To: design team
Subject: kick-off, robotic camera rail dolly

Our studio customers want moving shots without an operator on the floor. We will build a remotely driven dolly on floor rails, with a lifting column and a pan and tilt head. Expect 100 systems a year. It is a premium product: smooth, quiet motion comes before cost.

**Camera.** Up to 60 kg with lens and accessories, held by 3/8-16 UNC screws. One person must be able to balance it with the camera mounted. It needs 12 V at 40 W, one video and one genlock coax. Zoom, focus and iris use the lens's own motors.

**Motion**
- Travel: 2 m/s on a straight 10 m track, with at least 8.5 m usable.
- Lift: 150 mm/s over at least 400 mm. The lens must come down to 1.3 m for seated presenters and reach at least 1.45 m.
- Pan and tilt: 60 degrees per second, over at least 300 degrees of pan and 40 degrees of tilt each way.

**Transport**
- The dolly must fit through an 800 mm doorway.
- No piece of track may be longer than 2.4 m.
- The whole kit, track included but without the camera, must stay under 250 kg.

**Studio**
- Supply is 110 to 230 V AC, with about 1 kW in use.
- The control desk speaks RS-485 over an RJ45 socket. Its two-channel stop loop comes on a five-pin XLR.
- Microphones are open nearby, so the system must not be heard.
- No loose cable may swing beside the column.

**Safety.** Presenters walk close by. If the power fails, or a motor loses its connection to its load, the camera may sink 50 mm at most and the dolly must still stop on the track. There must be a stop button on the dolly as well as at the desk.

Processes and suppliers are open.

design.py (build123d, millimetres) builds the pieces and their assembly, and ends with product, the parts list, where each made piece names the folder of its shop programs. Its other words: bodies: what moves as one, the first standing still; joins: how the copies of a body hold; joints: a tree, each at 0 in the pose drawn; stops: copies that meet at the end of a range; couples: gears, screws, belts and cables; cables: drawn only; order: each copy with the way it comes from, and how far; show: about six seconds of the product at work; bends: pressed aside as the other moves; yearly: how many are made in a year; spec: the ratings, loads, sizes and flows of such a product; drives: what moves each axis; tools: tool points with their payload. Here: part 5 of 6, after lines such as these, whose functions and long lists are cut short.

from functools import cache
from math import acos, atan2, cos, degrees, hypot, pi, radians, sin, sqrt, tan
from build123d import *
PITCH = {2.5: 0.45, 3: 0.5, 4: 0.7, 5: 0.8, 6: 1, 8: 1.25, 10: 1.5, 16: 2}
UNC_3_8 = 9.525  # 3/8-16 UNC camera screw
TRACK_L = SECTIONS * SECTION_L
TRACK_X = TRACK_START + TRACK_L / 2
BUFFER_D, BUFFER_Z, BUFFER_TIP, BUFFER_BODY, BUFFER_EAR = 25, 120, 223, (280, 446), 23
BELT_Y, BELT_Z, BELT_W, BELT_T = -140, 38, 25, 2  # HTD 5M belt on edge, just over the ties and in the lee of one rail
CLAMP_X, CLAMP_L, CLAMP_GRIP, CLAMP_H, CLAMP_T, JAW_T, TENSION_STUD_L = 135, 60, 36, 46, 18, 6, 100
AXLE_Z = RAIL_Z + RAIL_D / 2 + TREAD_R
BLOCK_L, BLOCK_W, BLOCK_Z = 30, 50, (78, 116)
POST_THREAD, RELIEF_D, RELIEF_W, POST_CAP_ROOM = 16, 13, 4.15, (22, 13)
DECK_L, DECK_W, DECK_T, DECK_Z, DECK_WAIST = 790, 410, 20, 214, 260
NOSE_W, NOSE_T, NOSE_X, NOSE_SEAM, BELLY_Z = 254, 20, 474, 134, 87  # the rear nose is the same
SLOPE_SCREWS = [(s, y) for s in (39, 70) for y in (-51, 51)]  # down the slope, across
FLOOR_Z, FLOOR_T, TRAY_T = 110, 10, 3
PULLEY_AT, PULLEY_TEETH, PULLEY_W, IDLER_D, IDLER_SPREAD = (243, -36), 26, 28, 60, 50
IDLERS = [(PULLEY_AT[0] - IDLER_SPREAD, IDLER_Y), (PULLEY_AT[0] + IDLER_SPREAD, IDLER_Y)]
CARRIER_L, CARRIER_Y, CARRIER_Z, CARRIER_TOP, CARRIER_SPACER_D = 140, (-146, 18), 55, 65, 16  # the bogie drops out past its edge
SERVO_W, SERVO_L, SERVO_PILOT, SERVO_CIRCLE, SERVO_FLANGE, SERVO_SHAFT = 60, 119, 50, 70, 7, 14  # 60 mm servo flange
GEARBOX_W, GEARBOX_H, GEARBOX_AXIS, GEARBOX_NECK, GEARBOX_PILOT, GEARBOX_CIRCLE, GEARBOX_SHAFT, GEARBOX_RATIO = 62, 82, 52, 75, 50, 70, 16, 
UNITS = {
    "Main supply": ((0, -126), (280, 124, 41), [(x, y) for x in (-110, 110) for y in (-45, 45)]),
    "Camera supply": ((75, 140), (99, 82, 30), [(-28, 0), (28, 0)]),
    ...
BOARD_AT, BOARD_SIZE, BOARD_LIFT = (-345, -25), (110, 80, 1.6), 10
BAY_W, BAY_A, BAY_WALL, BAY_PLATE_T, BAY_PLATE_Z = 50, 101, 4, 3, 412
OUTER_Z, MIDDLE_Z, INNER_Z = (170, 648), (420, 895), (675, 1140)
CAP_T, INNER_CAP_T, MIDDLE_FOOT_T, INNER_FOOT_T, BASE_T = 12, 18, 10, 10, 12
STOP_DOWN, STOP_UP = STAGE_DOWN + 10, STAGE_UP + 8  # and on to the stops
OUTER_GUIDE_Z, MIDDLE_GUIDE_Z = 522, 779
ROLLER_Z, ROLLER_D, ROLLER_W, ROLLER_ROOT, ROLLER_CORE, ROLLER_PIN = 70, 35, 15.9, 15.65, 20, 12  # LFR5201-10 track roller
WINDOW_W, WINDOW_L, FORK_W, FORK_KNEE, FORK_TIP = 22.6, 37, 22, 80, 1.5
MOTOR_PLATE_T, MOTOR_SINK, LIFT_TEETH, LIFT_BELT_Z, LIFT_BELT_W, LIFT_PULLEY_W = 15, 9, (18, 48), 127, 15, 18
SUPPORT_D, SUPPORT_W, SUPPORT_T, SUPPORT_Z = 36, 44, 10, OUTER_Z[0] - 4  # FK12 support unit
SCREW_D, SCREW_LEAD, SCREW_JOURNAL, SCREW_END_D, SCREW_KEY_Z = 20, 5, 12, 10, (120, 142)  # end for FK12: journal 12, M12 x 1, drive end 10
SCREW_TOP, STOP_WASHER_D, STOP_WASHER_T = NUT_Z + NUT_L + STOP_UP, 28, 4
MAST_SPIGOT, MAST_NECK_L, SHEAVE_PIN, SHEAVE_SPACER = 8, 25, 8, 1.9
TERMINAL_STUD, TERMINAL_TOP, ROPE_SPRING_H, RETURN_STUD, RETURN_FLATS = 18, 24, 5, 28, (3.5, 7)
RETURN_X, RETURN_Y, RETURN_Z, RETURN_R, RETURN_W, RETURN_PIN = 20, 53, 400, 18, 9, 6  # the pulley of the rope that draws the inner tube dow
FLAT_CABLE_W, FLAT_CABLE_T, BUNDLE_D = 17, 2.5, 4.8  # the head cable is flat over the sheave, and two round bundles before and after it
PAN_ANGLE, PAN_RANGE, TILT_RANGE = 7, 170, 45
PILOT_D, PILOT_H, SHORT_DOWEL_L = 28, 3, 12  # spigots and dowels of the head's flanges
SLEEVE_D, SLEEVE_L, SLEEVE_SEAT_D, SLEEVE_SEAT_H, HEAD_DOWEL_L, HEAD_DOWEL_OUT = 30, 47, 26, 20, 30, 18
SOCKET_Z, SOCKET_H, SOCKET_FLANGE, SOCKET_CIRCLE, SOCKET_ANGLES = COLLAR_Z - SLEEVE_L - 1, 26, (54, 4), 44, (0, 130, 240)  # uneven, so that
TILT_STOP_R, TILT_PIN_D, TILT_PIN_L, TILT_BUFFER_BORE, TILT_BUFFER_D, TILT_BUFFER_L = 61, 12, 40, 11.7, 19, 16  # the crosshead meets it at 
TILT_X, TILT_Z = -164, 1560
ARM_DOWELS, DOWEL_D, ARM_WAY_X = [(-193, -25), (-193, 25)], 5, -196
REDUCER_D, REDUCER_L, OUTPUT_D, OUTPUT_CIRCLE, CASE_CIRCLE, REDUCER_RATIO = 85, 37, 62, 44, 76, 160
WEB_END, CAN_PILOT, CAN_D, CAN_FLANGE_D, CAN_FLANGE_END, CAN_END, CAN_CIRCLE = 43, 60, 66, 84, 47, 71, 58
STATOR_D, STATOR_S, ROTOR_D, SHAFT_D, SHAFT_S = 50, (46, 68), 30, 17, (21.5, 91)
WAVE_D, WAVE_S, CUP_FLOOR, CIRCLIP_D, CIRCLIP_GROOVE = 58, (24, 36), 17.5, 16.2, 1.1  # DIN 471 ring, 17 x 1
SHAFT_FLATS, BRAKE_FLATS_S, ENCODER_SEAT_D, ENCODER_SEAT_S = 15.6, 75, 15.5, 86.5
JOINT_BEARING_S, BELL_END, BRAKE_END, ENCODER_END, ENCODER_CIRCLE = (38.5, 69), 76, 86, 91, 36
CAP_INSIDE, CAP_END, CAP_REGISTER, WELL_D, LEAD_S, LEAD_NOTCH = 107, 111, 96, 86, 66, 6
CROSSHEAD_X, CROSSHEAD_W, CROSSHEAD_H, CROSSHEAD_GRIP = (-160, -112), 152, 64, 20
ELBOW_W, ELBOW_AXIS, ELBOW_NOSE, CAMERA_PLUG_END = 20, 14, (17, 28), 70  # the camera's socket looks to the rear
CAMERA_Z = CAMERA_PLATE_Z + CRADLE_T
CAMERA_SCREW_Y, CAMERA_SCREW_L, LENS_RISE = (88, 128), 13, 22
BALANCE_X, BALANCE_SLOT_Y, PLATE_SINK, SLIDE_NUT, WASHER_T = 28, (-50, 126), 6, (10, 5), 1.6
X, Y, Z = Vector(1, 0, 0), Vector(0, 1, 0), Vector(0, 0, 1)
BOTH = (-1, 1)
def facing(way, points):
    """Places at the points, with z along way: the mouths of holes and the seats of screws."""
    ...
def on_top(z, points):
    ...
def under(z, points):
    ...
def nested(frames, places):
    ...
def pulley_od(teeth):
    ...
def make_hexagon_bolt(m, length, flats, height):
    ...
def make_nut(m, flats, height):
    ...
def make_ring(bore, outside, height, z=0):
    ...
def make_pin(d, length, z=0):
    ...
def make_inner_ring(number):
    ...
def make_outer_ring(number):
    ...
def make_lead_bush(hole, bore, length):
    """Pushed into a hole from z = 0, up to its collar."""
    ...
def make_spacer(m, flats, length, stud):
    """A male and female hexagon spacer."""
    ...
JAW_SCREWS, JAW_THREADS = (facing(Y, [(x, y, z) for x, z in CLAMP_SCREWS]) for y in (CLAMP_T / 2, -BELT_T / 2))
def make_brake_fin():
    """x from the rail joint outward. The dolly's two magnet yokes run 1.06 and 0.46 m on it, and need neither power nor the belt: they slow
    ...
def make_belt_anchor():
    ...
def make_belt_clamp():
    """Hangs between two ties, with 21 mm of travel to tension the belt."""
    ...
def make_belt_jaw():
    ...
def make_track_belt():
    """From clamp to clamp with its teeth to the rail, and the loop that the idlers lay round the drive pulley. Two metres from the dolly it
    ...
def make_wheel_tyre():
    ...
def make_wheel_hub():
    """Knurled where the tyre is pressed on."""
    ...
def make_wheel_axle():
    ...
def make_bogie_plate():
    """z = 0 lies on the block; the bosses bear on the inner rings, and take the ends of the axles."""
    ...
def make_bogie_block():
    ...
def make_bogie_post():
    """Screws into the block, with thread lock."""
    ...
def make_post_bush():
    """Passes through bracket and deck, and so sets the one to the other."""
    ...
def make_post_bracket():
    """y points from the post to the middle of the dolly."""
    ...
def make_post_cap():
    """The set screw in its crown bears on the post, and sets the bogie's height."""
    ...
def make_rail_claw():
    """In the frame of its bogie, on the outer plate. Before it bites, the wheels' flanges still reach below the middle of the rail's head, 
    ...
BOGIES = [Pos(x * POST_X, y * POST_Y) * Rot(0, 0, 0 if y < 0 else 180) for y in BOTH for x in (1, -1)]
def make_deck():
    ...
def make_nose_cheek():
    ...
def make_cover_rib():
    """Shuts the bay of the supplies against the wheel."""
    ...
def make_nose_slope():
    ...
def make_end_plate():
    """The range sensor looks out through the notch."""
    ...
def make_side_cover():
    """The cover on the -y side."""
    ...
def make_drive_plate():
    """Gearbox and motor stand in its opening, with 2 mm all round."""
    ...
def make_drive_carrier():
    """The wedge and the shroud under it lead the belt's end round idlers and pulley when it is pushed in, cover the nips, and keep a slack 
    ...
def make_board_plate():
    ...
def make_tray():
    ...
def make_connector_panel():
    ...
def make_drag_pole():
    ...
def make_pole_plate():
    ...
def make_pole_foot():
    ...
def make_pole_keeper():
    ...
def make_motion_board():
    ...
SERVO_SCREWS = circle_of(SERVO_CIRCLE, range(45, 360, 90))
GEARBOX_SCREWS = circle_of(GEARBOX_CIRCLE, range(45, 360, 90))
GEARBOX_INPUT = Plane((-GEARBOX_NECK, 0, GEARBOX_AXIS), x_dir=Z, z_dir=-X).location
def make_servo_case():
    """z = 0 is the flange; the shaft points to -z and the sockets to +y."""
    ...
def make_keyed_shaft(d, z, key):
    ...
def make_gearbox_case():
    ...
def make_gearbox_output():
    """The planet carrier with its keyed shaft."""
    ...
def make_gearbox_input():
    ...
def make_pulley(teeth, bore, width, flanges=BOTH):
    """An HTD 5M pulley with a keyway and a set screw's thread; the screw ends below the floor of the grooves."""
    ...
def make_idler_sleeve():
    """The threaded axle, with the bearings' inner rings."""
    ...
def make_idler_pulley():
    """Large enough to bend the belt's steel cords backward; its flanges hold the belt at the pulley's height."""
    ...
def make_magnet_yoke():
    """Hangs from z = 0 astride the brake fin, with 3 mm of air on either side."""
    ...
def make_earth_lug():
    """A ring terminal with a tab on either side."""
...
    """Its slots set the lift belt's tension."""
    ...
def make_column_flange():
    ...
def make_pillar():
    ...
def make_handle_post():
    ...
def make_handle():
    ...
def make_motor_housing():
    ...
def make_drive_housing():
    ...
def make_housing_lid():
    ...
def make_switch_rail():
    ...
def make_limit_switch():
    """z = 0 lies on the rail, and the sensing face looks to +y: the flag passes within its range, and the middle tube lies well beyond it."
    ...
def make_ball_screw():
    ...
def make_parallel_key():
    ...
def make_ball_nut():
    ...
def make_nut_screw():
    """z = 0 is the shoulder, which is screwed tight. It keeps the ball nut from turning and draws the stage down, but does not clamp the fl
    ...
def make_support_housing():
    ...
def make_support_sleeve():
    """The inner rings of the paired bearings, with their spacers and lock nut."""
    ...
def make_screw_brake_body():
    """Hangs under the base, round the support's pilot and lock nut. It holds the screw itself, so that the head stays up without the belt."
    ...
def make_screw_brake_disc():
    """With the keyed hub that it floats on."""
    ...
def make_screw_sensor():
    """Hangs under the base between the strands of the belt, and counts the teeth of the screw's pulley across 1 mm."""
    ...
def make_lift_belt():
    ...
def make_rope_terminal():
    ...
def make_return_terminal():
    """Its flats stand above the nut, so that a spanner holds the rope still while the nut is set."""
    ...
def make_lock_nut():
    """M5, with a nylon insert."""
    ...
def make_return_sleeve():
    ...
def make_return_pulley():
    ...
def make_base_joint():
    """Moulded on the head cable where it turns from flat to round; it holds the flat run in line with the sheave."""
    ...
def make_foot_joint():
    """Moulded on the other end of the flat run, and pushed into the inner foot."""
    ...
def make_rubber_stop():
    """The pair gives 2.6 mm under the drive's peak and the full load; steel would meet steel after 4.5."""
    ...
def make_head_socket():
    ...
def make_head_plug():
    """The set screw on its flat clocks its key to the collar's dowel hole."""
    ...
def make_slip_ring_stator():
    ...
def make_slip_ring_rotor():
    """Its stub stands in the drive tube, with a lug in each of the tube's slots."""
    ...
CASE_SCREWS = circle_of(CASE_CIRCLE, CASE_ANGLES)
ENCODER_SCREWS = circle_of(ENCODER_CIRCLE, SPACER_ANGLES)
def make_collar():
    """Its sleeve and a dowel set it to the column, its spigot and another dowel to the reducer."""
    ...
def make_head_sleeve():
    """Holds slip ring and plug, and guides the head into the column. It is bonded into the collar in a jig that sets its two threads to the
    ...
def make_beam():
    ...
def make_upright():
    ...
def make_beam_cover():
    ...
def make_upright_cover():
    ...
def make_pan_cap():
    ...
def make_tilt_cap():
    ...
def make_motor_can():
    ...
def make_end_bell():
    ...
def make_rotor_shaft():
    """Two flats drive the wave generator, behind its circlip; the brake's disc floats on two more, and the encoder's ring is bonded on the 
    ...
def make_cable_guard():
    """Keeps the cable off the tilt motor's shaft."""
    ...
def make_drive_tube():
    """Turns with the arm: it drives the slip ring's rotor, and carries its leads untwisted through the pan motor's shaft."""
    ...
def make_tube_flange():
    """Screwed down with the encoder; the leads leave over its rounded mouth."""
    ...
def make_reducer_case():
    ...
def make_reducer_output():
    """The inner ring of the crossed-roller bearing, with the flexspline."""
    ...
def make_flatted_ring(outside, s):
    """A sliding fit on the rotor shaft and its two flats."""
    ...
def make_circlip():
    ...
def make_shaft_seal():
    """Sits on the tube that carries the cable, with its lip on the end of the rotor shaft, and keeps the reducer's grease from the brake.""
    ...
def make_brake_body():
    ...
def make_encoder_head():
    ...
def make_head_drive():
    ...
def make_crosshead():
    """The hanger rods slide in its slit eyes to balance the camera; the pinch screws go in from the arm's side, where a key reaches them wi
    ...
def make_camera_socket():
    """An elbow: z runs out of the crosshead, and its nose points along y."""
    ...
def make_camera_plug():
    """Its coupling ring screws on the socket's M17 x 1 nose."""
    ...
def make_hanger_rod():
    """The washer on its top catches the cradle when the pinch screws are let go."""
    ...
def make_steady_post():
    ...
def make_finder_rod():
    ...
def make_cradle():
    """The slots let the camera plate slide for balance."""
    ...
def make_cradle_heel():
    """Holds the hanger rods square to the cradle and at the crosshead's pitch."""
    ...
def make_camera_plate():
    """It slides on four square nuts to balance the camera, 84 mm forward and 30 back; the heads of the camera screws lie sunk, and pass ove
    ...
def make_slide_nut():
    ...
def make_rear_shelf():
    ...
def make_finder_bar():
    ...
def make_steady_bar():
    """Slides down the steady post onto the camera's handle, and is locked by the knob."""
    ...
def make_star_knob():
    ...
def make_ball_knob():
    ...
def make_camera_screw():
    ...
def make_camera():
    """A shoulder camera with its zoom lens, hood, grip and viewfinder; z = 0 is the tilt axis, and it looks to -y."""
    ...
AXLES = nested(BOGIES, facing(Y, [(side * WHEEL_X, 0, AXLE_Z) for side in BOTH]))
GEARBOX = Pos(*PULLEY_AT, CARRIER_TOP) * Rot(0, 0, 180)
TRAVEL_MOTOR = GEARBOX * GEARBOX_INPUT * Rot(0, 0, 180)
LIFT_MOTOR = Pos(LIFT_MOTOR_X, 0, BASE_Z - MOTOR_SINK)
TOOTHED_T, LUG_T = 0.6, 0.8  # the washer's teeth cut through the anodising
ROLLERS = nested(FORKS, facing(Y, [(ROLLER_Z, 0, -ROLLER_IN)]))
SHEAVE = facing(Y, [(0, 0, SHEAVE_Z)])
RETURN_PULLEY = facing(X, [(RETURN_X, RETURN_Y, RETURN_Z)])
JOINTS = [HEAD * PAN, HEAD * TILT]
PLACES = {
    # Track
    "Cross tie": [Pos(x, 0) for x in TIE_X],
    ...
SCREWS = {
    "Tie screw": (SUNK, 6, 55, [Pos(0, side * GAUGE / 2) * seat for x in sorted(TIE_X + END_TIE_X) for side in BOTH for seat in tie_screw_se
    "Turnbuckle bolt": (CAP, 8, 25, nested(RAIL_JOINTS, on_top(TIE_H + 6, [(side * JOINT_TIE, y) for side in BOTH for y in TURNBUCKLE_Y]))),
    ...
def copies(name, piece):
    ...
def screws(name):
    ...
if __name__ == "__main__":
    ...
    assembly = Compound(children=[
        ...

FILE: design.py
        *copies("Belt clamp", make_belt_clamp()),  # Belt clamp
        *copies("Belt jaw", make_belt_jaw()),  # Belt jaw
        *copies("Belt anchor", make_belt_anchor()),  # Belt anchor
        *copies("Brake fin", make_brake_fin()),  # Brake fin
        *copies("Tension stud, thread lock", make_pin(8, TENSION_STUD_L, -TENSION_STUD_L)),  # Tension stud, thread lock
        *copies("Tension nut", make_nut(8, 13, 6.8)),  # Tension nut
        *copies("Track belt", make_track_belt()),  # Track belt
        *copies("Wheel tyre", make_wheel_tyre()),  # Wheel tyre
        *copies("Wheel hub", make_wheel_hub()),  # Wheel hub
        *copies("Wheel axle", make_wheel_axle()),  # Wheel axle
        *copies("Wheel bearing inner", make_inner_ring("6001")),  # Wheel bearing inner
        *copies("Wheel bearing outer", make_outer_ring("6001")),  # Wheel bearing outer
        *copies("Bogie plate", make_bogie_plate()),  # Bogie plate
        *copies("Bogie block", make_bogie_block()),  # Bogie block
        *copies("Bogie post", make_bogie_post()),  # Bogie post
        *copies("Post washer", make_ring(10.5, 20, 2)),  # Post washer
        *copies("Post bolt, thread lock", make_hexagon_bolt(10, 16, 16, 6.4)),  # Post bolt, thread lock
        *copies("Post bush", make_post_bush()),  # Post bush
        *copies("Post bracket", make_post_bracket()),  # Post bracket
        *copies("Post cap", make_post_cap()),  # Post cap
        *copies("Rail claw", make_rail_claw()),  # Rail claw
        *copies("Deck", make_deck()),  # Deck
        *copies("Nose cheek", make_nose_cheek()),  # Nose cheek
        *copies("Cover rib", make_cover_rib()),  # Cover rib
        *copies("Nose slope", make_nose_slope()),  # Nose slope
        *copies("End plate", make_end_plate()),  # End plate
        *copies("Side cover", make_side_cover()),  # Side cover
        *copies("Drive plate", make_drive_plate()),  # Drive plate
        *copies("Drive carrier", make_drive_carrier()),  # Drive carrier
        *copies("Carrier spacer", make_ring(6.4, CARRIER_SPACER_D, FLOOR_Z - CARRIER_TOP)),  # Carrier spacer
        *copies("Board plate", make_board_plate()),  # Board plate
        *copies("Tray", make_tray()),  # Tray
        *copies("Connector panel", make_connector_panel()),  # Connector panel
        *copies("Drag pole", make_drag_pole()),  # Drag pole
        *copies("Pole plate", make_pole_plate()),  # Pole plate
        *copies("Pole foot", make_pole_foot()),  # Pole foot
        *copies("Pole keeper", make_pole_keeper()),  # Pole keeper
        *copies("Gearbox case", make_gearbox_case()),  # Gearbox case
        *copies("Gearbox output", make_gearbox_output()),  # Gearbox output
        *copies("Gearbox input", make_gearbox_input()),  # Gearbox input
        *copies("Servo motor case", make_servo_case()),  # Servo motor case
        *copies("Servo motor shaft", make_keyed_shaft(SERVO_SHAFT, (-30, 59.9), (-28, -13))),  # Servo motor shaft
        *copies("Drive pulley", make_pulley(PULLEY_TEETH, GEARBOX_SHAFT, PULLEY_W)),  # Drive pulley
        *copies("Idler sleeve", make_idler_sleeve()),  # Idler sleeve
        *copies("Idler pulley", make_idler_pulley()),  # Idler pulley
        *copies("Range sensor", make_range_sensor()),  # Range sensor
        *copies("Zone sensor", make_zone_sensor()),  # Zone sensor
        *copies("Magnet yoke", make_magnet_yoke()),  # Magnet yoke
        *copies("Main supply", make_unit("Main supply")),  # Main supply
        *copies("Terminal cover", make_terminal_cover()),  # Terminal cover
        *copies("Camera supply", make_unit("Camera supply")),  # Camera supply
        *copies("Travel drive", make_unit("Travel drive")),  # Travel drive
        *copies("Mains filter", make_unit("Mains filter")),  # Mains filter
        *copies("Contactor", make_unit("Contactor")),  # Contactor
        *copies("Control supply", make_unit("Control supply")),  # Control supply
        *copies("Safety controller", make_unit("Safety controller")),  # Safety controller
        *copies("Lift drive", make_unit("Lift drive")),  # Lift drive
        *copies("Braking resistor", make_braking_resistor()),  # Braking resistor
        *copies("Earth washer", make_ring(5.3, 10, TOOTHED_T)),  # Earth washer
        *copies("Earth nut", make_nut(5, 8, 4.7)),  # Earth nut
        *copies("Earth lug", make_earth_lug()),  # Earth lug
        *copies("Lug nut", make_nut(5, 8, 4.7)),  # Lug nut
        *copies("Board spacer", make_spacer(3, 5.5, BOARD_LIFT, 6)),  # Board spacer
        *copies("Motion board", make_motion_board()),  # Motion board
        *copies("Mains inlet", make_d_socket(6)),  # Mains inlet
        *copies("Mains outlet", make_d_socket(6)),  # Mains outlet
        *copies("Network socket", make_d_socket(4)),  # Network socket
        *copies("Stop socket", make_d_socket(4)),  # Stop socket
        *copies("Video socket", make_panel_fitting(12, 14, (16, 2), (9.6, 8))),  # Video socket
        *copies("Mains switch", make_panel_fitting(22, 28, (26, 3), (21, 19))),  # Mains switch
        *copies("Column socket", make_panel_fitting(22, 20, (30, 4), (22, 14))),  # Column socket
        *copies("Column plug", make_column_plug()),  # Column plug
        *copies("Fuse holder", make_panel_fitting(12, 30, (15, 2), (11, 4))),  # Fuse holder
        *copies("Travel fuse", make_drive_fuse()),  # Travel fuse
        *copies("Lift fuse", make_drive_fuse()),  # Lift fuse
        *copies("Head fuse", make_drive_fuse()),  # Head fuse
        *copies("Small panel nut", make_nut(12, 15, 3)),  # Small panel nut
        *copies("Large panel nut", make_nut(22, 26, 4)),  # Large panel nut
        *copies("Emergency stop button", make_panel_fitting(22, 48, (30, 6), (20, 16), (38, 26), (30, 29))),  # Emergency stop button
        *copies("Button nut", make_nut(22, 27, 6)),  # Button nut
        *copies("Column base", make_column_base()),  # Column base
        *copies("Motor plate", make_motor_plate()),  # Motor plate
        *copies("Motor pulley", make_pulley(LIFT_TEETH[0], SERVO_SHAFT, LIFT_PULLEY_W)),  # Motor pulley
        *copies("Screw pulley", make_pulley(LIFT_TEETH[1], SCREW_END_D, LIFT_PULLEY_W, flanges=())),  # Screw pulley
        *copies("Lift belt", make_lift_belt()),  # Lift belt
        *copies("Screw support housing", make_support_housing()),  # Screw support housing
        *copies("Screw support sleeve", make_support_sleeve()),  # Screw support sleeve
        *copies("Screw brake body", make_screw_brake_body()),  # Screw brake body
        *copies("Screw brake disc", make_screw_brake_disc()),  # Screw brake disc
        *copies("Screw sensor", make_screw_sensor()),  # Screw sensor
        *copies("Ball screw", make_ball_screw()),  # Ball screw
        *copies("Parallel key", make_parallel_key()),  # Parallel key
        *copies("Ball nut", make_ball_nut()),  # Ball nut
        *copies("Slide washer", make_slide_washer()),  # Slide washer
        *copies("Nut screw, thread lock", make_nut_screw()),  # Nut screw, thread lock
        *copies("Stop washer", make_ring(10.5, STOP_WASHER_D, STOP_WASHER_T)),  # Stop washer
        *copies("Rubber stop", make_rubber_stop()),  # Rubber stop
        *copies("Rope terminal", make_rope_terminal()),  # Rope terminal
        *copies("Return terminal", make_return_terminal()),  # Return terminal
        *copies("Rope spring", make_ring(6.2, 12.5, ROPE_SPRING_H)),  # Rope spring
        *copies("Rope nut", make_lock_nut()),  # Rope nut
        *copies("Return cheek", make_return_cheek()),  # Return cheek
        *copies("Return sleeve", make_return_sleeve()),  # Return sleeve
        *copies("Return pulley", make_return_pulley()),  # Return pulley
        *copies("Return pin", make_pin(RETURN_PIN, 28)),  # Return pin
        *copies("Base cable grip", make_lead_bush(13, 10, BASE_T)),  # Base cable grip
        *copies("Brake lead bush", make_lead_bush(9.5, 7, BAY_WALL)),  # Brake lead bush
        *copies("Base joint", make_base_joint()),  # Base joint
        *copies("Foot joint", make_foot_joint()),  # Foot joint
        *copies("Foot cable grip", make_lead_bush(7, BUNDLE_D + 0.1, INNER_FOOT_T)),  # Foot cable grip
        *copies("Middle foot", make_middle_foot()),  # Middle foot
        *copies("Inner foot", make_inner_foot()),  # Inner foot
        *copies("Mast rod", make_mast_rod()),  # Mast rod
        *copies("Sheave", make_sheave()),  # Sheave
        *copies("Sheave bearing inner", make_inner_ring("608")),  # Sheave bearing inner
        *copies("Sheave bearing outer", make_outer_ring("608")),  # Sheave bearing outer
        *copies("Sheave spacer", make_ring(8.2, 12, SHEAVE_SPACER)),  # Sheave spacer
        *copies("Sheave pin", make_pin(SHEAVE_PIN, 60)),  # Sheave pin
        *copies("Keeper pin", make_pin(SHEAVE_PIN, 60)),  # Keeper pin
        *copies("Outer tube", make_outer_tube()),  # Outer tube
        *copies("Middle tube", make_middle_tube()),  # Middle tube
        *copies("Inner tube", make_inner_tube()),  # Inner tube
        *copies("Middle guide rod", make_middle_guide_rod()),  # Middle guide rod
        *copies("Inner guide rod", make_inner_guide_rod()),  # Inner guide rod
        *copies("Guide plate", make_guide_plate()),  # Guide plate
        *copies("Fork shim", make_fork_shim()),  # Fork shim
        *copies("Roller fork", make_roller_fork()),  # Roller fork
        *copies("Roller core", make_ring(ROLLER_PIN, ROLLER_CORE, ROLLER_W, -ROLLER_W / 2)),  # Roller core
        *copies("Roller tyre", make_roller_tyre()),  # Roller tyre
        *copies("Roller pin", make_pin(ROLLER_PIN, FORK_W)),  # Roller pin
        *copies("Bay plate", make_bay_plate()),  # Bay plate
        *copies("Foot block", make_foot_block()),  # Foot block
        *copies("Outer cap", make_outer_cap()),  # Outer cap
        *copies("Middle cap", make_middle_cap()),  # Middle cap
        *copies("Inner cap", make_inner_cap()),  # Inner cap
        *copies("Head dowel", make_pin(DOWEL_D, HEAD_DOWEL_L)),  # Head dowel
        *copies("Socket spacer", make_spacer(4, 7, INNER_Z[1] - SOCKET_Z, 6)),  # Socket spacer
        *copies("Head socket", make_head_socket()),  # Head socket
        *copies("Switch rail", make_switch_rail()),  # Switch rail
        *copies("Limit switch", make_limit_switch()),  # Limit switch
        *copies("Switch lead bush", make_lead_bush(9.5, 7, BAY_WALL)),  # Switch lead bush
        *copies("Pillar", make_pillar()),  # Pillar
        *copies("Column flange", make_column_flange()),  # Column flange
        *copies("Handle post", make_handle_post()),  # Handle post
        *copies("Handle", make_handle()),  # Handle
        *copies("Motor housing", make_motor_housing()),  # Motor housing
        *copies("Drive housing", make_drive_housing()),  # Drive housing
        *copies("Housing lid", make_housing_lid()),  # Housing lid
        *copies("Column inlet", make_panel_fitting(16, 9, (20, 4), (17, 12))),  # Column inlet
        *copies("Inlet nut", make_nut(16, 19, 3)),  # Inlet nut

        *copies("Collar", make_collar()),  # Collar
        *copies("Head sleeve", make_head_sleeve()),  # Head sleeve
        *copies("Head plug", make_head_plug()),  # Head plug
        *copies("Slip ring stator", make_slip_ring_stator()),  # Slip ring stator
        *copies("Slip ring rotor", make_slip_ring_rotor()),  # Slip ring rotor
        *copies("Drive tube", make_drive_tube()),  # Drive tube
        *copies("Tube flange", make_tube_flange()),  # Tube flange
        *copies("Flange dowel", make_pin(DOWEL_D, SHORT_DOWEL_L)),  # Flange dowel
        *copies("Tilt stop pin", make_pin(TILT_PIN_D, TILT_PIN_L)),  # Tilt stop pin
        *copies("Tilt buffer", make_ring(TILT_BUFFER_BORE, TILT_BUFFER_D, TILT_BUFFER_L - 1)),  # Tilt buffer
        *copies("Beam", make_beam()),  # Beam
        *copies("Upright", make_upright()),  # Upright
        *copies("Arm dowel", make_pin(DOWEL_D, 20)),  # Arm dowel
        *copies("Beam cover", make_beam_cover()),  # Beam cover
        *copies("Upright cover", make_upright_cover()),  # Upright cover
        *copies("Reducer case", make_reducer_case()),  # Reducer case
        *copies("Reducer output", make_reducer_output()),  # Reducer output
        *copies("Wave generator", make_flatted_ring(WAVE_D, WAVE_S)),  # Wave generator
        *copies("Circlip", make_circlip()),  # Circlip
        *copies("Shaft seal", make_shaft_seal()),  # Shaft seal
        *copies("Motor can", make_motor_can()),  # Motor can
        *copies("Stator", make_ring(ROTOR_D + 0.8, STATOR_D, STATOR_S[1] - STATOR_S[0], STATOR_S[0])),  # Stator
        *copies("Rotor", make_ring(19, ROTOR_D, 20, STATOR_S[0] + 1)),  # Rotor
        *copies("Rotor shaft", make_rotor_shaft()),  # Rotor shaft
        *copies("Joint bearing inner", make_inner_ring("6803")),  # Joint bearing inner
        *copies("Joint bearing outer", make_outer_ring("6803")),  # Joint bearing outer
        *copies("End bell", make_end_bell()),  # End bell
        *copies("Brake body", make_brake_body()),  # Brake body
        *copies("Brake disc", make_flatted_ring(46, (BELL_END + 1, BELL_END + 4))),  # Brake disc
        *copies("Encoder head", make_encoder_head()),  # Encoder head
        *copies("Encoder ring", make_ring(ENCODER_SEAT_D, 28, 4, ENCODER_SEAT_S)),  # Encoder ring
        *copies("Cable guard", make_cable_guard()),  # Cable guard
        *copies("Cap spacer", make_spacer(4, 7, CAP_INSIDE - CAN_FLANGE_END, 4)),  # Cap spacer
        *copies("Pan cap", make_pan_cap()),  # Pan cap
        *copies("Tilt cap", make_tilt_cap()),  # Tilt cap
        *copies("Head drive", make_head_drive()),  # Head drive
        *copies("Lens interface", make_head_drive()),  # Lens interface
        *copies("Crosshead", make_crosshead()),  # Crosshead
        *copies("Camera socket", make_camera_socket()),  # Camera socket
        *copies("Camera plug", make_camera_plug()),  # Camera plug
        *copies("Hanger rod", make_hanger_rod()),  # Hanger rod
        *copies("Hanger washer", make_ring(8.4, 23, STOP_WASHER_T)),  # Hanger washer
        *copies("Cradle", make_cradle()),  # Cradle
        *copies("Cradle heel", make_cradle_heel()),  # Cradle heel
        *copies("Camera plate", make_camera_plate()),  # Camera plate
        *copies("Slide nut", make_slide_nut()),  # Slide nut
        *copies("Balance washer", make_ring(6.4, 12, WASHER_T)),  # Balance washer
        *copies("Rear shelf", make_rear_shelf()),  # Rear shelf
        *copies("Finder bar", make_finder_bar()),  # Finder bar
        *copies("Finder rod", make_finder_rod()),  # Finder rod
        *copies("Steady post", make_steady_post()),  # Steady post
        *copies("Steady bar", make_steady_bar()),  # Steady bar
        *copies("Ball knob", make_ball_knob()),  # Ball knob
        *copies("Star knob", make_star_knob()),  # Star knob
        *copies("Camera screw", make_camera_screw()),  # Camera screw
        *copies("Camera", make_camera()),  # Camera
        *screws("Tie screw"),  # Tie screw
        *screws("Turnbuckle bolt"),  # Turnbuckle bolt
        *screws("Bracket bolt"),  # Bracket bolt
        *screws("Anchor bolt"),  # Anchor bolt
        *screws("Jaw screw"),  # Jaw screw
        *screws("Fin screw"),  # Fin screw
        *screws("Bogie screw, thread lock"),  # Bogie screw, thread lock
        *screws("Post cap screw"),  # Post cap screw
        *screws("Claw screw, thread lock"),  # Claw screw, thread lock
        *screws("Height screw, thread lock"),  # Height screw, thread lock
        *screws("Deck screw"),  # Deck screw
        *screws("Rib screw"),  # Rib screw
        *screws("Floor screw"),  # Floor screw
        *screws("Nose screw"),  # Nose screw
        *screws("Earth screw"),  # Earth screw
        *screws("Panel earth screw"),  # Panel earth screw
        *screws("Tray earth screw"),  # Tray earth screw
        *screws("Bond screw"),  # Bond screw
        *screws("Resistor screw"),  # Resistor screw
        *screws("Cover screw"),  # Cover screw
        *screws("Tray screw, thread lock"),  # Tray screw, thread lock
        *screws("Rib bond screw"),  # Rib bond screw
        *screws("Supply screw, thread lock"),  # Supply screw, thread lock
        *screws("Unit screw"),  # Unit screw
        *screws("Gearbox screw"),  # Gearbox screw
        *screws("Carrier screw, thread lock"),  # Carrier screw, thread lock
        *screws("Travel motor screw"),  # Travel motor screw
        *screws("Pulley set screw, thread lock"),  # Pulley set screw, thread lock
        *screws("Idler screw, thread lock"),  # Idler screw, thread lock
        *screws("Yoke screw, thread lock"),  # Yoke screw, thread lock
        *screws("Sensor screw"),  # Sensor screw
        *screws("Zone sensor screw"),  # Zone sensor screw
        *screws("Board screw"),  # Board screw
        *screws("Socket screw"),  # Socket screw
        *screws("Panel screw"),  # Panel screw
        *screws("Pole foot screw"),  # Pole foot screw
        *screws("Pole plate screw"),  # Pole plate screw
        *screws("Keeper screw"),  # Keeper screw
        *screws("Pole screw"),  # Pole screw
        *screws("Support screw"),  # Support screw
        *screws("Screw brake screw"),  # Screw brake screw
        *screws("Base joint screw"),  # Base joint screw
        *screws("Return screw"),  # Return screw
        *screws("Screw sensor screw"),  # Screw sensor screw
        *screws("Stop screw, thread lock"),  # Stop screw, thread lock
        *screws("Inner foot screw"),  # Inner foot screw
        *screws("Middle foot screw"),  # Middle foot screw
        *screws("Base screw"),  # Base screw
        *screws("Outer cap screw"),  # Outer cap screw
        *screws("Middle cap screw"),  # Middle cap screw
        *screws("Inner cap screw"),  # Inner cap screw
        *screws("Guide screw"),  # Guide screw
        *screws("Jacking screw"),  # Jacking screw
        *screws("Fork screw"),  # Fork screw
        *screws("Fork jacking screw"),  # Fork jacking screw
        *screws("Bay plate screw"),  # Bay plate screw
        *screws("Foot block screw"),  # Foot block screw
        *screws("Switch rail screw"),  # Switch rail screw
        *screws("Limit switch screw"),  # Limit switch screw
        *screws("Pillar screw"),  # Pillar screw
        *screws("Handle post screw"),  # Handle post screw
        *screws("Handle screw"),  # Handle screw
        *screws("Housing screw"),  # Housing screw
        *screws("Lift drive screw"),  # Lift drive screw
        *screws("Lid screw"),  # Lid screw
        *screws("Lift motor screw"),  # Lift motor screw
        *screws("Motor plate screw"),  # Motor plate screw
        *screws("Flange bolt"),  # Flange bolt
        *screws("Head socket screw"),  # Head socket screw
        *screws("Sleeve set screw, thread lock"),  # Sleeve set screw, thread lock
        *screws("Collar screw"),  # Collar screw
        *screws("Pan output screw"),  # Pan output screw
        *screws("Reducer screw"),  # Reducer screw
        *screws("Brake screw"),  # Brake screw
        *screws("Encoder screw"),  # Encoder screw
        *screws("Tube flange screw"),  # Tube flange screw
        *screws("Joint cap screw"),  # Joint cap screw
        *screws("Head drive screw"),  # Head drive screw
        *screws("Lens interface screw"),  # Lens interface screw
        *screws("Arm screw"),  # Arm screw
        *screws("Arm cover screw"),  # Arm cover screw
        *screws("Tilt output screw"),  # Tilt output screw
        *screws("Pinch screw"),  # Pinch screw
        *screws("Hanger screw"),  # Hanger screw
        *screws("Heel screw"),  # Heel screw
        *screws("Rod lock screw"),  # Rod lock screw
        *screws("Hanger top screw"),  # Hanger top screw
        *screws("Balance screw"),  # Balance screw
        *screws("Finder bar screw"),  # Finder bar screw
        *screws("Shelf screw"),  # Shelf screw
        *screws("Steady post screw"),  # Steady post screw
        *screws("Finder rod screw"),  # Finder rod screw
    ])


# ================================================================ The product
ALU, EXTRUDED, SHEET, STAINLESS = "aluminium 6061-T6", "aluminium 6063-T6", "aluminium 5052-H32", "stainless steel 303"
BLACK, BRIGHT, STEEL = "#1b1b1d anodised", "aluminium", "stainless steel"


def made(material, finish, *names):
    return {name: {"folder": name.lower().replace(" ", "_"), "material": material, "finish": finish} for name in names}


def bought(what, material, finish, grams, threads=()):
    return {"bought": what, "material": material, "finish": finish, "grams": grams, "threads": list(threads)}


def thread(male, d, depth, places, pitch=None):
    return [{"male": male, "d": d, "pitch": pitch or PITCH[d], "from": list(at.position), "to": list((at * Pos(0, 0, -depth)).position)} for at in places]


def axial(male, d, top, bottom, pitch=None):
    return thread(male, d, top - bottom, [Pos(0, 0, top)], pitch)


def cased(name, what, grams):
    return {name: bought(what, "aluminium", "aluminium", grams, thread(False, 4, 9, under(0, UNITS[name][2])))}


def pulley(teeth, bore, belt, grams, material="aluminium"):
    od = pulley_od(teeth)
    return bought(f"timing pulley HTD 5M, {teeth} teeth, for {belt} mm belt, keyed bore {bore}", material, material, grams, thread(False, 4, (od - bore) / 2, facing(-X, [(-od / 2, 0, 0)])))


SERVO = "high-inertia servo motor 48 V 400 W 1.27 N m 3000 rpm, 5000 rpm top, 60 mm flange, with multi-turn absolute encoder and 1.5 N m spring brake"
GEARBOX_NAME = "right-angle planetary gearbox 62 mm, 5:1, 16 mm shaft on taper roller bearings, 2700 N radial"
IDLER = "flanged belt idler 60 x 28 on two sealed ball bearings, axle with M10 thread"
MAIN_SUPPLY = "power supply 90-264 V AC to 48 V 31 A 1500 W, fanless, with a cover over its mains terminals"
SLIP_RING = "capsule slip ring 22 x 42, 24 gold rings of 2 A and two 75 ohm HD-SDI channels, with leads"
BALL_SCREW = "ball screw 20 x 5 with flanged nut, ends machined"
SUPPORT = "support unit FK12 with paired angular-contact bearings and lock nut"
SCREW_BRAKE = "spring-applied hollow brake 24 V 4 N m, with keyed hub"
RETURN_UNIT = "wire rope pulley 38 x 8 on a sealed ball bearing"
ROLLER = "track roller bearing LFR5201-10, U groove, 5.1 kN static"
REDUCER = "strain wave reducer size 25, 160:1, flat hollow unit with crossed-roller bearing and lip seal"
FRAMELESS = "frameless brushless motor 50 x 22, 48 V 150 W 0.6 N m"
BRAKE = "spring-applied hollow brake 24 V 0.8 N m"
ENCODER = "absolute ring encoder, 19 bit, multi-turn"
PIECES = {
    **made(EXTRUDED, BLACK, "Rail", "End rail", "Brake fin", "Nose slope", "Drag pole", "Outer tube", "Middle tube", "Inner tube", "Motor housing", "Drive housing"),
    **made(ALU, BLACK, "Cross tie", "End tie", "Belt anchor", "Belt clamp", "Wheel hub", "Bogie plate", "Bogie block", "Post bracket", "Post cap", "Rail claw", "Deck", "Nose cheek", "Cover rib", "End plate", "Side cover",
           "Drive plate", "Drive carrier", "Board plate", "Pole plate", "Pole foot", "Pole keeper", "Column base", "Motor plate", "Middle foot", "Return cheek", "Inner foot", "Sheave", "Guide plate", "Roller fork",
           "Foot block", "Outer cap", "Middle cap", "Inner cap", "Switch rail", "Pillar", "Column flange", "Handle post", "Handle", "Beam", "Upright", "Motor can", "End bell",
           "Pan cap", "Tilt cap", "Crosshead", "Cradle", "Cradle heel", "Camera plate", "Rear shelf", "Finder bar", "Steady post", "Steady bar"),
    **made(ALU, BRIGHT, "Collar"),
    **made(SHEET, BLACK, "Tray", "Connector panel", "Bay plate", "Housing lid", "Beam cover", "Upright cover"),
    **made(STAINLESS, STEEL, "Joint cone", "Wheel axle", "Mast rod", "Head sleeve", "Rotor shaft", "Hanger rod", "Finder rod"),
    **made("stainless steel 420", STEEL, "Fork shim"),
    **made("steel C45", "blackened steel", "Bogie post"),
    **made("hardened shaft steel", "chrome", "Middle guide rod", "Inner guide rod"),
    **made("structural steel S355", "black paint", "Buffer bracket"),
    **made("acetal (POM)", "#2a2a2a plastic", "Wheel tyre", "Slide washer"),
    **made("PVC", "#2a2a2a plastic", "Cable guard", "Drive tube", "Tube flange"),
    **made("phosphor bronze", "bronze", "Post bush"),
    **made("FR4", "green plastic", "Motion board"),
    **{name: {"bought": f"{standard} M{m}x{length}", "finish": STEEL} for name, (standard, m, length, _) in SCREWS.items()},
    **{name: {"bought": what} for name, what in {
        "Tension stud, thread lock": f"ROD M8x{TENSION_STUD_L}", "Tension nut": "ISO4032 M8", "Earth nut": "ISO4032 M5", "Lug nut": "ISO4032 M5", "Rope nut": "ISO7040 M5", "Post washer": "ISO7089 M10", "Balance washer": "ISO7089 M6", "Post bolt, thread lock": "ISO4017 M10x16",
        "Wheel bearing inner": "BEARING 6001", "Wheel bearing outer": "BEARING 6001", "Sheave bearing inner": "BEARING 608", "Sheave bearing outer": "BEARING 608",
        "Joint bearing inner": "BEARING 6803", "Joint bearing outer": "BEARING 6803", "Sheave pin": "ISO2338 8x60", "Keeper pin": "ISO2338 8x60", "Return pin": "ISO2338 6x28", "Roller pin": "ISO2338 12x22",
        "Arm dowel": "ISO2338 5x20", "Flange dowel": "ISO2338 5x12", "Head dowel": "ISO2338 5x30", "Tilt stop pin": "ISO2338 12x40"}.items()},
    "Rail plug": bought("ribbed tube plug 30", "LDPE", "black plastic", 6),
    "Turnbuckle": bought("turnbuckle M6, eye and eye", "stainless steel 304", STEEL, 110),
    "Buffer": bought("hydraulic shock absorber M25 x 1.5, 40 mm stroke, 200 J", "steel", "blackened steel", 500, axial(True, BUFFER_D, BUFFER_BODY[1] - 2, BUFFER_BODY[0], 1.5)),
    "Buffer nut": bought("lock nut M25 x 1.5", "steel", "blackened steel", 24, axial(False, BUFFER_D, 8, 0, 1.5)),
    "Belt jaw": bought("toothed clamping plate for HTD 5M belt, 25 wide, with four M4 threads", "aluminium", BRIGHT, 27, thread(False, 4, JAW_T, JAW_THREADS)),
    "Track belt": {**bought("toothed belt HTD 5M, 25 wide, open length, polyurethane with steel cords", "TPU", "black rubber", 1150), "flexible": True},
    "Lift belt": {**bought("toothed belt HTD 450-5M-15", "rubber CR", "black rubber", 26), "flexible": True},
    "Servo motor case": bought(SERVO, "aluminium", "black paint", 1390),
    "Servo motor shaft": bought(SERVO, "steel", "steel", 110),
    "Gearbox case": bought(GEARBOX_NAME, "aluminium", BRIGHT, 1500, thread(False, 5, 12, nested([GEARBOX_INPUT], on_top(0, SERVO_SCREWS)) + under(0, GEARBOX_SCREWS))),
    "Gearbox output": bought(GEARBOX_NAME, "steel", "steel", 235),
    "Gearbox input": bought(GEARBOX_NAME, "steel", "steel", 150),
    "Drive pulley": pulley(PULLEY_TEETH, GEARBOX_SHAFT, BELT_W, 75),
    "Motor pulley": pulley(LIFT_TEETH[0], SERVO_SHAFT, LIFT_BELT_W, 22),
    "Screw pulley": pulley(LIFT_TEETH[1], SCREW_END_D, LIFT_BELT_W, 570, "steel"),
    "Idler sleeve": bought(IDLER, "steel", "steel", 110, axial(False, 10, CARRIER_Z - BELT_Z, -PULLEY_W / 2)),
    "Idler pulley": bought(IDLER, "aluminium", BLACK, 180),
    "Carrier spacer": bought("spacer sleeve 6.4 x 16 x 45", "aluminium", BLACK, 21),
    "Magnet yoke": bought("linear eddy-current brake, permanent-magnet yoke 140 x 44 for a 6 mm aluminium fin, 160 N per m/s", "steel", "blackened steel", 2700),
    "Range sensor": bought("time-of-flight distance sensor 24 V 30 mA, 4 m range, for the slow-down zone", "ABS", "black plastic", 20),
    "Zone sensor": bought("two-channel inductive safety switch 24 V, 15 mm range on all metals, outputs off over metal", "PBT-GF30", "black plastic", 70),
    **cased("Main supply", MAIN_SUPPLY, 2400),
    "Terminal cover": bought(MAIN_SUPPLY, "PC V0", "black plastic", 4),
    **cased("Camera supply", "power supply 90-264 V AC to 12 V 6 A 72 W", 250),
    **cased("Control supply", "power supply 90-264 V AC to 24 V 3.2 A 77 W", 250),
    **cased("Safety controller", "safety controller 24 V with speed monitor, six two-channel inputs, instant and delayed relay outputs 6 A and contactor feedback", 320),
    **cased("Travel drive", "servo drive 48 V 15 A, 30 A peak, CANopen, with safe torque off, quick-stop input, encoder output, brake output and chopper", 380),
    **cased("Lift drive", "servo drive 48 V 15 A, 30 A peak, CANopen, with safe torque off, quick-stop input, second encoder input, brake output and limit inputs", 260),
    **cased("Mains filter", "mains filter 250 V 16 A", 190),
    **cased("Contactor", "DC contactor 48 V 50 A with mirror contact, coil 24 V 2 W", 280),
    **{name: bought(f"panel fuse holder M12, 30 A, with ceramic fuse 6.3 x 32, {amps} A 125 V DC", "PBT-GF30 V0", "black plastic", 16, axial(True, 12, 0, -12, 1)) for name, amps in (("Travel fuse", 25), ("Lift fuse", 15), ("Head fuse", 7.5))},
    "Earth washer": bought("toothed lock washer DIN 6798 A 5.3", "steel", "zinc steel", 0.3),
    "Earth lug": bought("ring terminal M5 with two tabs", "brass", "brass", 1),
    "Fuse holder": bought("panel fuse holder M12 with mains fuse 5 x 20, T12.5 A 250 V", "PBT-GF30 V0", "black plastic", 8, axial(True, 12, 0, -30, 1)),
    "Small panel nut": bought("panel nut M12 x 1", "brass", "nickel", 2, axial(False, 12, 3, 0, 1)),
    "Large panel nut": bought("panel nut M22 x 1", "brass", "nickel", 7, axial(False, 22, 4, 0, 1)),
    "Button nut": bought("panel nut M22 x 1.5", "zinc", "zinc steel", 10, axial(False, 22, 6, 0, 1.5)),
    "Inlet nut": bought("panel nut M16 x 1", "brass", "nickel", 3, axial(False, 16, 3, 0, 1)),
    "Braking resistor": bought("aluminium-clad braking resistor 5 ohm 100 W with thermal switch", "aluminium", BRIGHT, 190, thread(False, 5, 12, on_top(-NOSE_T, SLOPE_SCREWS))),
    "Board spacer": bought("hexagon spacer M3 x 10, male and female", "brass", "brass", 2, axial(True, 3, 0, -6) + axial(False, 3, BOARD_LIFT, 2)),
    "Socket spacer": bought("hexagon spacer M4 x 30, male and female", "steel", "zinc steel", 9, axial(True, 4, 0, -6) + axial(False, 4, 30, 18)),
    "Cap spacer": bought("hexagon spacer M4 x 60, male and female", "steel", "zinc steel", 18, axial(True, 4, 0, -4) + axial(False, 4, 60, 48)),
    "Mains inlet": bought("locking mains inlet 250 V 20 A with earth, D size", "PA6-GF30 V0", "#4f9be8 plastic", 18),
    "Mains outlet": bought("locking mains outlet 250 V 20 A with earth, D size", "PA6-GF30 V0", "#4f9be8 plastic", 18),
    "Network socket": bought("RJ45 feed-through socket, D size", "zinc", "nickel", 30),
    "Stop socket": bought("five-pin XLR socket, D size, for the two stop loops to the desk", "zinc", "nickel", 25),
    "Video socket": bought("BNC feed-through socket 75 ohm, M12", "brass", "nickel", 14, axial(True, 12, 0, -14, 1)),
    "Mains switch": bought("latching two-pole mains switch 250 V 16 A, M22", "stainless steel 304", STEEL, 45, axial(True, 22, 0, -28, 1)),
    "Column socket": bought("round hybrid socket M22, 4 x 20 A, 8 x 8 A and two coax", "zinc", "nickel", 45, axial(True, 22, 0, -20, 1) + axial(True, 22, 14, 4, 1)),
    "Column plug": bought("round hybrid plug M22, keyed, 4 x 20 A, 8 x 8 A and two coax", "zinc", "nickel", 110, axial(False, 22, 14, 4, 1)),
    "Column inlet": bought("hybrid cable feed-through M16 with strain relief and terminals, 20 A", "brass", "nickel", 30, axial(True, 16, 0, -9, 1)),
    "Camera socket": bought("hybrid elbow socket M16 for camera supply, lens control, video and genlock", "brass", "nickel", 70, axial(True, 16, 0, -10, 1.5) + thread(True, ELBOW_NOSE[0], 10, facing(Y, [(0, ELBOW_NOSE[1], ELBOW_AXIS)]), 1)),
    "Camera plug": bought("round hybrid plug M17, keyed, for camera supply, lens control, video and genlock", "brass", "nickel", 60, axial(False, ELBOW_NOSE[0], ELBOW_NOSE[1], ELBOW_NOSE[1] - 10, 1)),
    "Head socket": bought("blind-mating hybrid socket 22, keyed, 4 x 13 A, 6 x 3 A and two coax, floating 0.6 mm in its flange", "PBT-GF30", "black plastic", 32),
    "Head plug": bought("blind-mating hybrid plug 22, keyed, 4 x 13 A, 6 x 3 A and two coax", "PBT-GF30", "black plastic", 12),
    "Slip ring stator": bought(SLIP_RING, "aluminium", BLACK, 28),
    "Slip ring rotor": bought(SLIP_RING, "PBT-GF30", "black plastic", 14),
    "Emergency stop button": bought("emergency stop button M22, twist release, two break contacts 60 V 2 A", "PC V0", "red plastic", 55, axial(True, 22, 0, -24, 1.5)),
    "Screw support housing": bought(SUPPORT, "steel", "blackened steel", 210),
    "Screw support sleeve": bought(SUPPORT, "steel", "steel", 50),
    "Screw brake body": bought(SCREW_BRAKE, "steel", "blackened steel", 560),
    "Screw brake disc": bought(SCREW_BRAKE, "steel", "steel", 60),
    "Screw sensor": bought("two-channel Hall gear-tooth sensor 24 V, for 5 mm pitch, with quadrature outputs", "PBT-GF30", "black plastic", 25),
    "Nut screw, thread lock": bought("low-head shoulder screw 5 x 12, thread M4 x 8", "alloy steel 12.9", "blackened steel", 4, axial(True, 4, 0, -8)),
    "Ball screw": bought(BALL_SCREW, "steel", "steel", 700, axial(False, 10, SCREW_TOP, SCREW_TOP - 20)),
    "Ball nut": bought(BALL_SCREW, "steel", "steel", 310),
    "Parallel key": bought("parallel key DIN 6885 B 3 x 3 x 22", "steel", "steel", 2),
    "Stop washer": bought("heavy washer DIN 6340, 10.5 x 28 x 4", "steel", "blackened steel", 17),
    "Hanger washer": bought("heavy washer DIN 6340, 8.4 x 23 x 4", "steel", "blackened steel", 11),
    "Rubber stop": bought("polyurethane buffer 30 x 25, 92 Shore A, with M6 stud", "TPU", "black rubber", 26, axial(True, 6, 0, -10)),
    "Tilt buffer": bought("polyurethane sleeve 19 x 15 for a 12 mm pin, 92 Shore A", "TPU", "black rubber", 3),
    "Rope terminal": bought("swaged threaded terminal M5 with spanner flats, for 2.5 mm wire rope", "stainless steel 316", STEEL, 5, axial(True, 5, 6, -TERMINAL_STUD)),
    "Return terminal": bought("swaged threaded terminal M5 x 40 with spanner flats at its tip, for 2.5 mm wire rope", "stainless steel 316", STEEL, 8, axial(True, 5, 12, -RETURN_STUD)),
    "Rope spring": bought("stack of six disc springs DIN 2093 A 12.5, 6 mm free", "spring steel", "blackened steel", 3),
    "Return sleeve": bought(RETURN_UNIT, "steel", "steel", 6),
    "Return pulley": bought(RETURN_UNIT, "steel", "steel", 55),
    **{name: bought("cable bush 9.5 x 7", "TPE", "black rubber", 1) for name in ("Switch lead bush", "Brake lead bush")},
    "Base cable grip": bought("strain-relief cable bush 13 x 10", "TPE", "black rubber", 1),
    "Base joint": bought("moulded screw-down transition of the flat hybrid chain cable 17 x 2.5", "TPU", "black rubber", 14),
    "Foot joint": bought("moulded push-in transition of the flat hybrid chain cable 17 x 2.5", "TPU", "black rubber", 2),
    "Foot cable grip": bought("strain-relief cable bush 7 x 5", "TPE", "black rubber", 1),
    "Sheave spacer": bought("spacer ring 8.2 x 12 x 1.9", "steel", "steel", 1),
    "Roller core": bought(ROLLER, "steel", "steel", 22),
    "Roller tyre": bought(ROLLER, "steel", "steel", 58),
    "Limit switch": bought("inductive proximity limit switch 24 V, 4 mm range on all metals, break contact", "PBT-GF30", "black plastic", 10),
    "Reducer case": bought(REDUCER, "steel", "steel", 620, thread(False, 4, 12, on_top(REDUCER_L, CASE_SCREWS))),
    "Reducer output": bought(REDUCER, "steel", "steel", 450, thread(False, 6, 12, under(0, OUTPUT_SCREWS))),
    "Wave generator": bought(REDUCER, "steel", "steel", 130),
    "Circlip": {**bought("circlip DIN 471 17 x 1", "spring steel", "blackened steel", 1), "flexible": True},
    "Shaft seal": bought("V-ring seal 12", "rubber NBR", "black rubber", 0.3),
    "Stator": bought(FRAMELESS, "steel", "copper", 170),
    "Rotor": bought(FRAMELESS, "steel", "steel", 60),
    "Brake body": bought(BRAKE, "steel", "blackened steel", 170, thread(False, 2.5, 4.5, on_top(BRAKE_END, ENCODER_SCREWS))),
    "Brake disc": bought(BRAKE, "steel", "steel", 25),
    "Encoder head": bought(ENCODER, "PBT-GF30", "green plastic", 10),
    "Encoder ring": bought(ENCODER, "steel", "steel", 10),
    "Head drive": bought("miniature servo drive 48 V 5 A, 12 A peak, CANopen, with safe torque off, quick-stop input and brake output", "aluminium", BRIGHT, 55),
    "Lens interface": bought("lens interface 12 V, CANopen to the zoom, focus and iris inputs of broadcast lenses", "aluminium", BRIGHT, 45),
    "Slide nut": bought("square nut DIN 557 M6", "steel", "zinc steel", 3, axial(False, 6, SLIDE_NUT[1], 0)),
    "Star knob": bought("star knob 34 with M6 x 16 stud", "PA6-GF30", "black plastic", 20, axial(True, 6, 16, 0)),
    "Ball knob": bought("ball knob DIN 319, 32, with M8 x 12 stud", "PA6-GF30", "black plastic", 26, axial(True, 8, 0, -12)),
    "Camera screw": bought("camera screw 3/8-16 UNC x 13", "stainless steel 304", STEEL, 16, axial(True, UNC_3_8, 0, -CAMERA_SCREW_L, 1.5875)),
    "Camera": bought("shoulder camera with servo zoom lens and viewfinder, 12 V 40 W", "aluminium", "#1c1c1e paint", 7000,
                     thread(False, UNC_3_8, 9, under(CAMERA_Z - TILT_Z, [(0, y) for y in CAMERA_SCREW_Y]), 1.5875)),
}
for _name, _threads in {"Crosshead": thread(False, 16, 14, facing(X, [(CROSSHEAD_X[1], 0, TILT_Z)]), 1.5),
                        "Bogie post": axial(True, POST_THREAD, BLOCK_Z[1] - RELIEF_W, BLOCK_Z[1] - 28), "Bogie block": axial(False, POST_THREAD, BLOCK_Z[1], BLOCK_Z[0])}.items():
    PIECES[_name]["threads"] = _threads


def seats_of(name):
    return PLACES[name] if name in PLACES else SCREWS[name][3]


def each(*names):
    """Every copy of these pieces."""
    return [f"{name}-{k + 1}" for name in names for k in range(len(seats_of(name)))]


def share(k, parts, *names):
    """The copies of these pieces that fall to the k-th of so many equal sets."""
    return [copy for name in names for copy in each(name)[k * len(seats_of(name)) // parts:(k + 1) * len(seats_of(name)) // parts]]


def way_of(place):
    return [round(v, 6) for v in Plane(place).z_dir]


def hinge(name, on, moves, place, **more):
    return {"name": name, "type": "hinge", "on": on, "moves": moves, "at": list(place.position), "axis": way_of(place), **more}


def pairs(first, second, how):
    """Joins each copy of the first piece to the copy of the second that it belongs to."""
    return [[copy, each(second)[k * len(each(second)) // len(each(first))], how] for k, copy in enumerate(each(first))]


TRACK = each("Cross tie", "End tie", "Rail", "End rail", "Joint cone", "Rail plug", "Turnbuckle", "Buffer bracket", "Buffer", "Buffer nut", "Belt clamp", "Belt jaw", "Tension stud, thread lock", "Tension nut",
             "Belt anchor", "Track belt", "Brake fin", "Tie screw", "Turnbuckle bolt", "Bracket bolt", "Anchor bolt", "Jaw screw", "Fin screw")
RAILS = ["End rail-2", "End rail-1", *each("Rail"), "End rail-3", "End rail-4"]  # in pairs, from the rear
TIES = [*share(0, 2, "End tie"), *each("Cross tie"), *share(1, 2, "End tie")]  # three to a length
GUIDE_SET = ("Guide plate", "Fork shim", "Roller fork", "Roller core", "Roller pin", "Guide screw", "Fork screw")
MOVING = {
    **{f"bogie {k + 1}": share(k, 4, "Bogie post", "Bogie block", "Bogie plate", "Wheel axle", "Wheel bearing inner", "Bogie screw, thread lock", "Post washer", "Post bolt, thread lock", "Rail claw", "Claw screw, thread lock") for k in range(4)},
    **{f"wheel {k + 1}": share(k, 8, "Wheel tyre", "Wheel hub", "Wheel bearing outer") for k in range(8)},
    **{f"idler {k + 1}": share(k, len(IDLERS), "Idler pulley") for k in range(len(IDLERS))},
    "drive pulley": ["Gearbox output-1", "Drive pulley-1", "Pulley set screw, thread lock-1"],
    "travel rotor": ["Servo motor shaft-1", "Gearbox input-1"],
    "lift rotor": ["Servo motor shaft-2", "Motor pulley-1", "Pulley set screw, thread lock-2"],
    "lift screw": each("Ball screw", "Parallel key", "Screw support sleeve", "Screw brake disc", "Screw pulley", "Stop washer", "Stop screw, thread lock") + ["Pulley set screw, thread lock-3"],
    "middle stage": each("Middle tube", "Middle foot", "Middle cap", "Middle guide rod", "Ball nut", "Slide washer", "Mast rod", "Sheave pin", "Keeper pin", "Sheave spacer", "Sheave bearing inner", "Nut screw, thread lock",
                         "Return cheek", "Return pin", "Return sleeve", "Return screw", "Middle foot screw", "Middle cap screw", "Jacking screw") + share(1, 2, *GUIDE_SET),
    "sheave": each("Sheave", "Sheave bearing outer"),
    "return pulley": each("Return pulley"),
    **{f"roller {k + 1}": share(k, 12, "Roller tyre") for k in range(12)},
    "inner stage": each("Inner tube", "Inner foot", "Inner cap", "Inner guide rod", "Foot cable grip", "Foot joint", "Rope spring", "Head dowel", "Socket spacer", "Head socket", "Head plug", "Slip ring stator", "Head sleeve",
                        "Collar", "Inner foot screw", "Inner cap screw", "Head socket screw", "Sleeve set screw, thread lock", "Collar screw", "Pan output screw")
    + each("Rope terminal")[2:] + each("Rope nut")[:2] + share(0, 2, "Flange dowel", "Reducer output"),
    "arm": each("Beam", "Upright", "Arm dowel", "Beam cover", "Upright cover", "Reducer case", "Motor can", "Stator", "Joint bearing outer", "End bell", "Brake body", "Encoder head", "Cap spacer",
                "Pan cap", "Tilt cap", "Head drive", "Lens interface", "Slip ring rotor", "Drive tube", "Tube flange", "Tilt stop pin", "Tilt buffer", "Reducer screw", "Brake screw", "Encoder screw", "Joint cap screw", "Head drive screw",
                "Lens interface screw", "Tube flange screw", "Arm screw", "Arm cover screw") + share(0, 2, "Shaft seal"),
    **{f"{axis} rotor": share(k, 2, "Rotor shaft", "Rotor", "Wave generator", "Circlip", "Joint bearing inner", "Brake disc", "Encoder ring") for k, axis in enumerate(("pan", "tilt"))},
    "cradle": each("Crosshead", "Camera socket", "Camera plug", "Hanger rod", "Hanger washer", "Cradle", "Cradle heel", "Camera plate", "Slide nut", "Balance washer", "Rear shelf", "Finder bar", "Finder rod", "Steady post", "Steady bar",
                   "Ball knob", "Star knob", "Camera screw", "Camera", "Tilt output screw", "Pinch screw", "Hanger screw", "Heel screw", "Rod lock screw", "Hanger top screw", "Balance screw", "Finder bar screw", "Shelf screw", "Steady post screw", "Finder rod screw")
    + each("Cable guard") + share(1, 2, "Flange dowel", "Reducer output", "Shaft seal"),
}
DOLLY = [copy for copy in each(*PLACES, *SCREWS) if copy not in TRACK and not any(copy in body for body in MOVING.values())]
TRAVEL = [TRACK_X + side * (TRACK_L / 2 + BUFFER_TIP - NOSE_X) for side in BOTH]
STAGE = [-STOP_DOWN, STOP_UP]

# What is set once and clamped has no joint: bogie heights, belt tensions, hanger rods, camera plate and steady bar
JOINT_LIST = [
    {"name": "travel", "type": "slide", "on": "track", "moves": "dolly", "at": [0, 0, AXLE_Z], "axis": [1, 0, 0], "range": TRAVEL, "lifts_off": True},  # once its claws are off
    {"name": "lift", "type": "slide", "on": "dolly", "moves": "middle stage", "at": [0, 0, OUTER_GUIDE_Z], "axis": [0, 0, 1], "range": STAGE},
    {"name": "upper lift", "type": "slide", "on": "middle stage", "moves": "inner stage", "at": [0, 0, MIDDLE_GUIDE_Z], "axis": [0, 0, 1], "range": STAGE},
    hinge("pan", "inner stage", "arm", JOINTS[0] * Pos(0, 0, 10), range=[-PAN_RANGE - PAN_ANGLE, PAN_RANGE - PAN_ANGLE]),
    hinge("tilt", "arm", "cradle", JOINTS[1] * Pos(0, 0, 10), range=[-TILT_RANGE, TILT_RANGE]),
    # Each bogie swivels freely and the rail steers it. The belt drive is for the straight kit, so the range is the play that a straight rail leaves
    *[hinge(f"swivel {k + 1}", "dolly", f"bogie {k + 1}", at * Pos(0, 0, DECK_Z), range=[-0.2, 0.2], holds_by="load") for k, at in enumerate(BOGIES)],
    *[hinge(f"wheel {k + 1}", f"bogie {k // 2 + 1}", f"wheel {k + 1}", at) for k, at in enumerate(AXLES)],
    *[hinge(f"idler {k + 1}", "dolly", f"idler {k + 1}", at) for k, at in enumerate(PLACES["Idler pulley"])],
    *[hinge(f"roller {k + 1}", "dolly" if k < 6 else "middle stage", f"roller {k + 1}", at) for k, at in enumerate(ROLLERS)],
    hinge("drive pulley", "dolly", "drive pulley", GEARBOX),
    hinge("travel rotor", "dolly", "travel rotor", TRAVEL_MOTOR),
    hinge("lift rotor", "dolly", "lift rotor", LIFT_MOTOR),
    hinge("lift screw", "dolly", "lift screw", Pos(0, 0, SUPPORT_Z)),
    hinge("sheave", "middle stage", "sheave", SHEAVE[0]),
    hinge("return pulley", "middle stage", "return pulley", RETURN_PULLEY[0]),
    *[hinge(f"{axis} rotor", "arm", f"{axis} rotor", at * Pos(0, 0, sum(STATOR_S) / 2)) for axis, at in zip(("pan", "tilt"), JOINTS)],
]

COUPLES = [
    {"follows": "drive pulley", "drive": "travel", "between": ["Drive pulley-1", "Track belt-1"], "friction": True},
    {"follows": "travel rotor", "drive": "drive pulley", "ratio": GEARBOX_RATIO, "between": ["Gearbox input-1", "Gearbox output-1"], "unit": True},
    {"follows": "lift screw", "drive": "lift", "ratio": -360 / SCREW_LEAD, "between": ["Ball screw-1", "Ball nut-1"], "unit": True},
    {"follows": "lift rotor", "drive": "lift screw", "between": ["Motor pulley-1", "Screw pulley-1"], "belt": "Lift belt-1"},
    {"follows": "upper lift", "drive": "lift", "ratio": 1, "cable": True},  # two ropes over the sheave lift it, and a third under the return pulley draws it down
    {"follows": "pan rotor", "drive": "pan", "ratio": REDUCER_RATIO, "between": ["Wave generator-1", "Reducer output-1"], "unit": True},
    {"follows": "tilt rotor", "drive": "tilt", "ratio": -REDUCER_RATIO, "between": ["Wave generator-2", "Reducer output-2"], "unit": True},
    *[{"follows": f"wheel {k + 1}", "drive": "travel", "between": [f"Wheel tyre-{k + 1}", f"Rail-{k // 4 + 1}"], "friction": True} for k in range(8)],
    *[{"follows": f"idler {k + 1}", "drive": "travel", "between": [f"Idler pulley-{k + 1}", "Track belt-1"], "friction": True} for k in range(len(IDLERS))],
    *[{"follows": f"roller {k + 1}", "drive": "lift" if k < 6 else "upper lift", "between": [f"Roller tyre-{k + 1}", each("Middle guide rod", "Inner guide rod")[k // 2]], "friction": True} for k in range(12)],
]
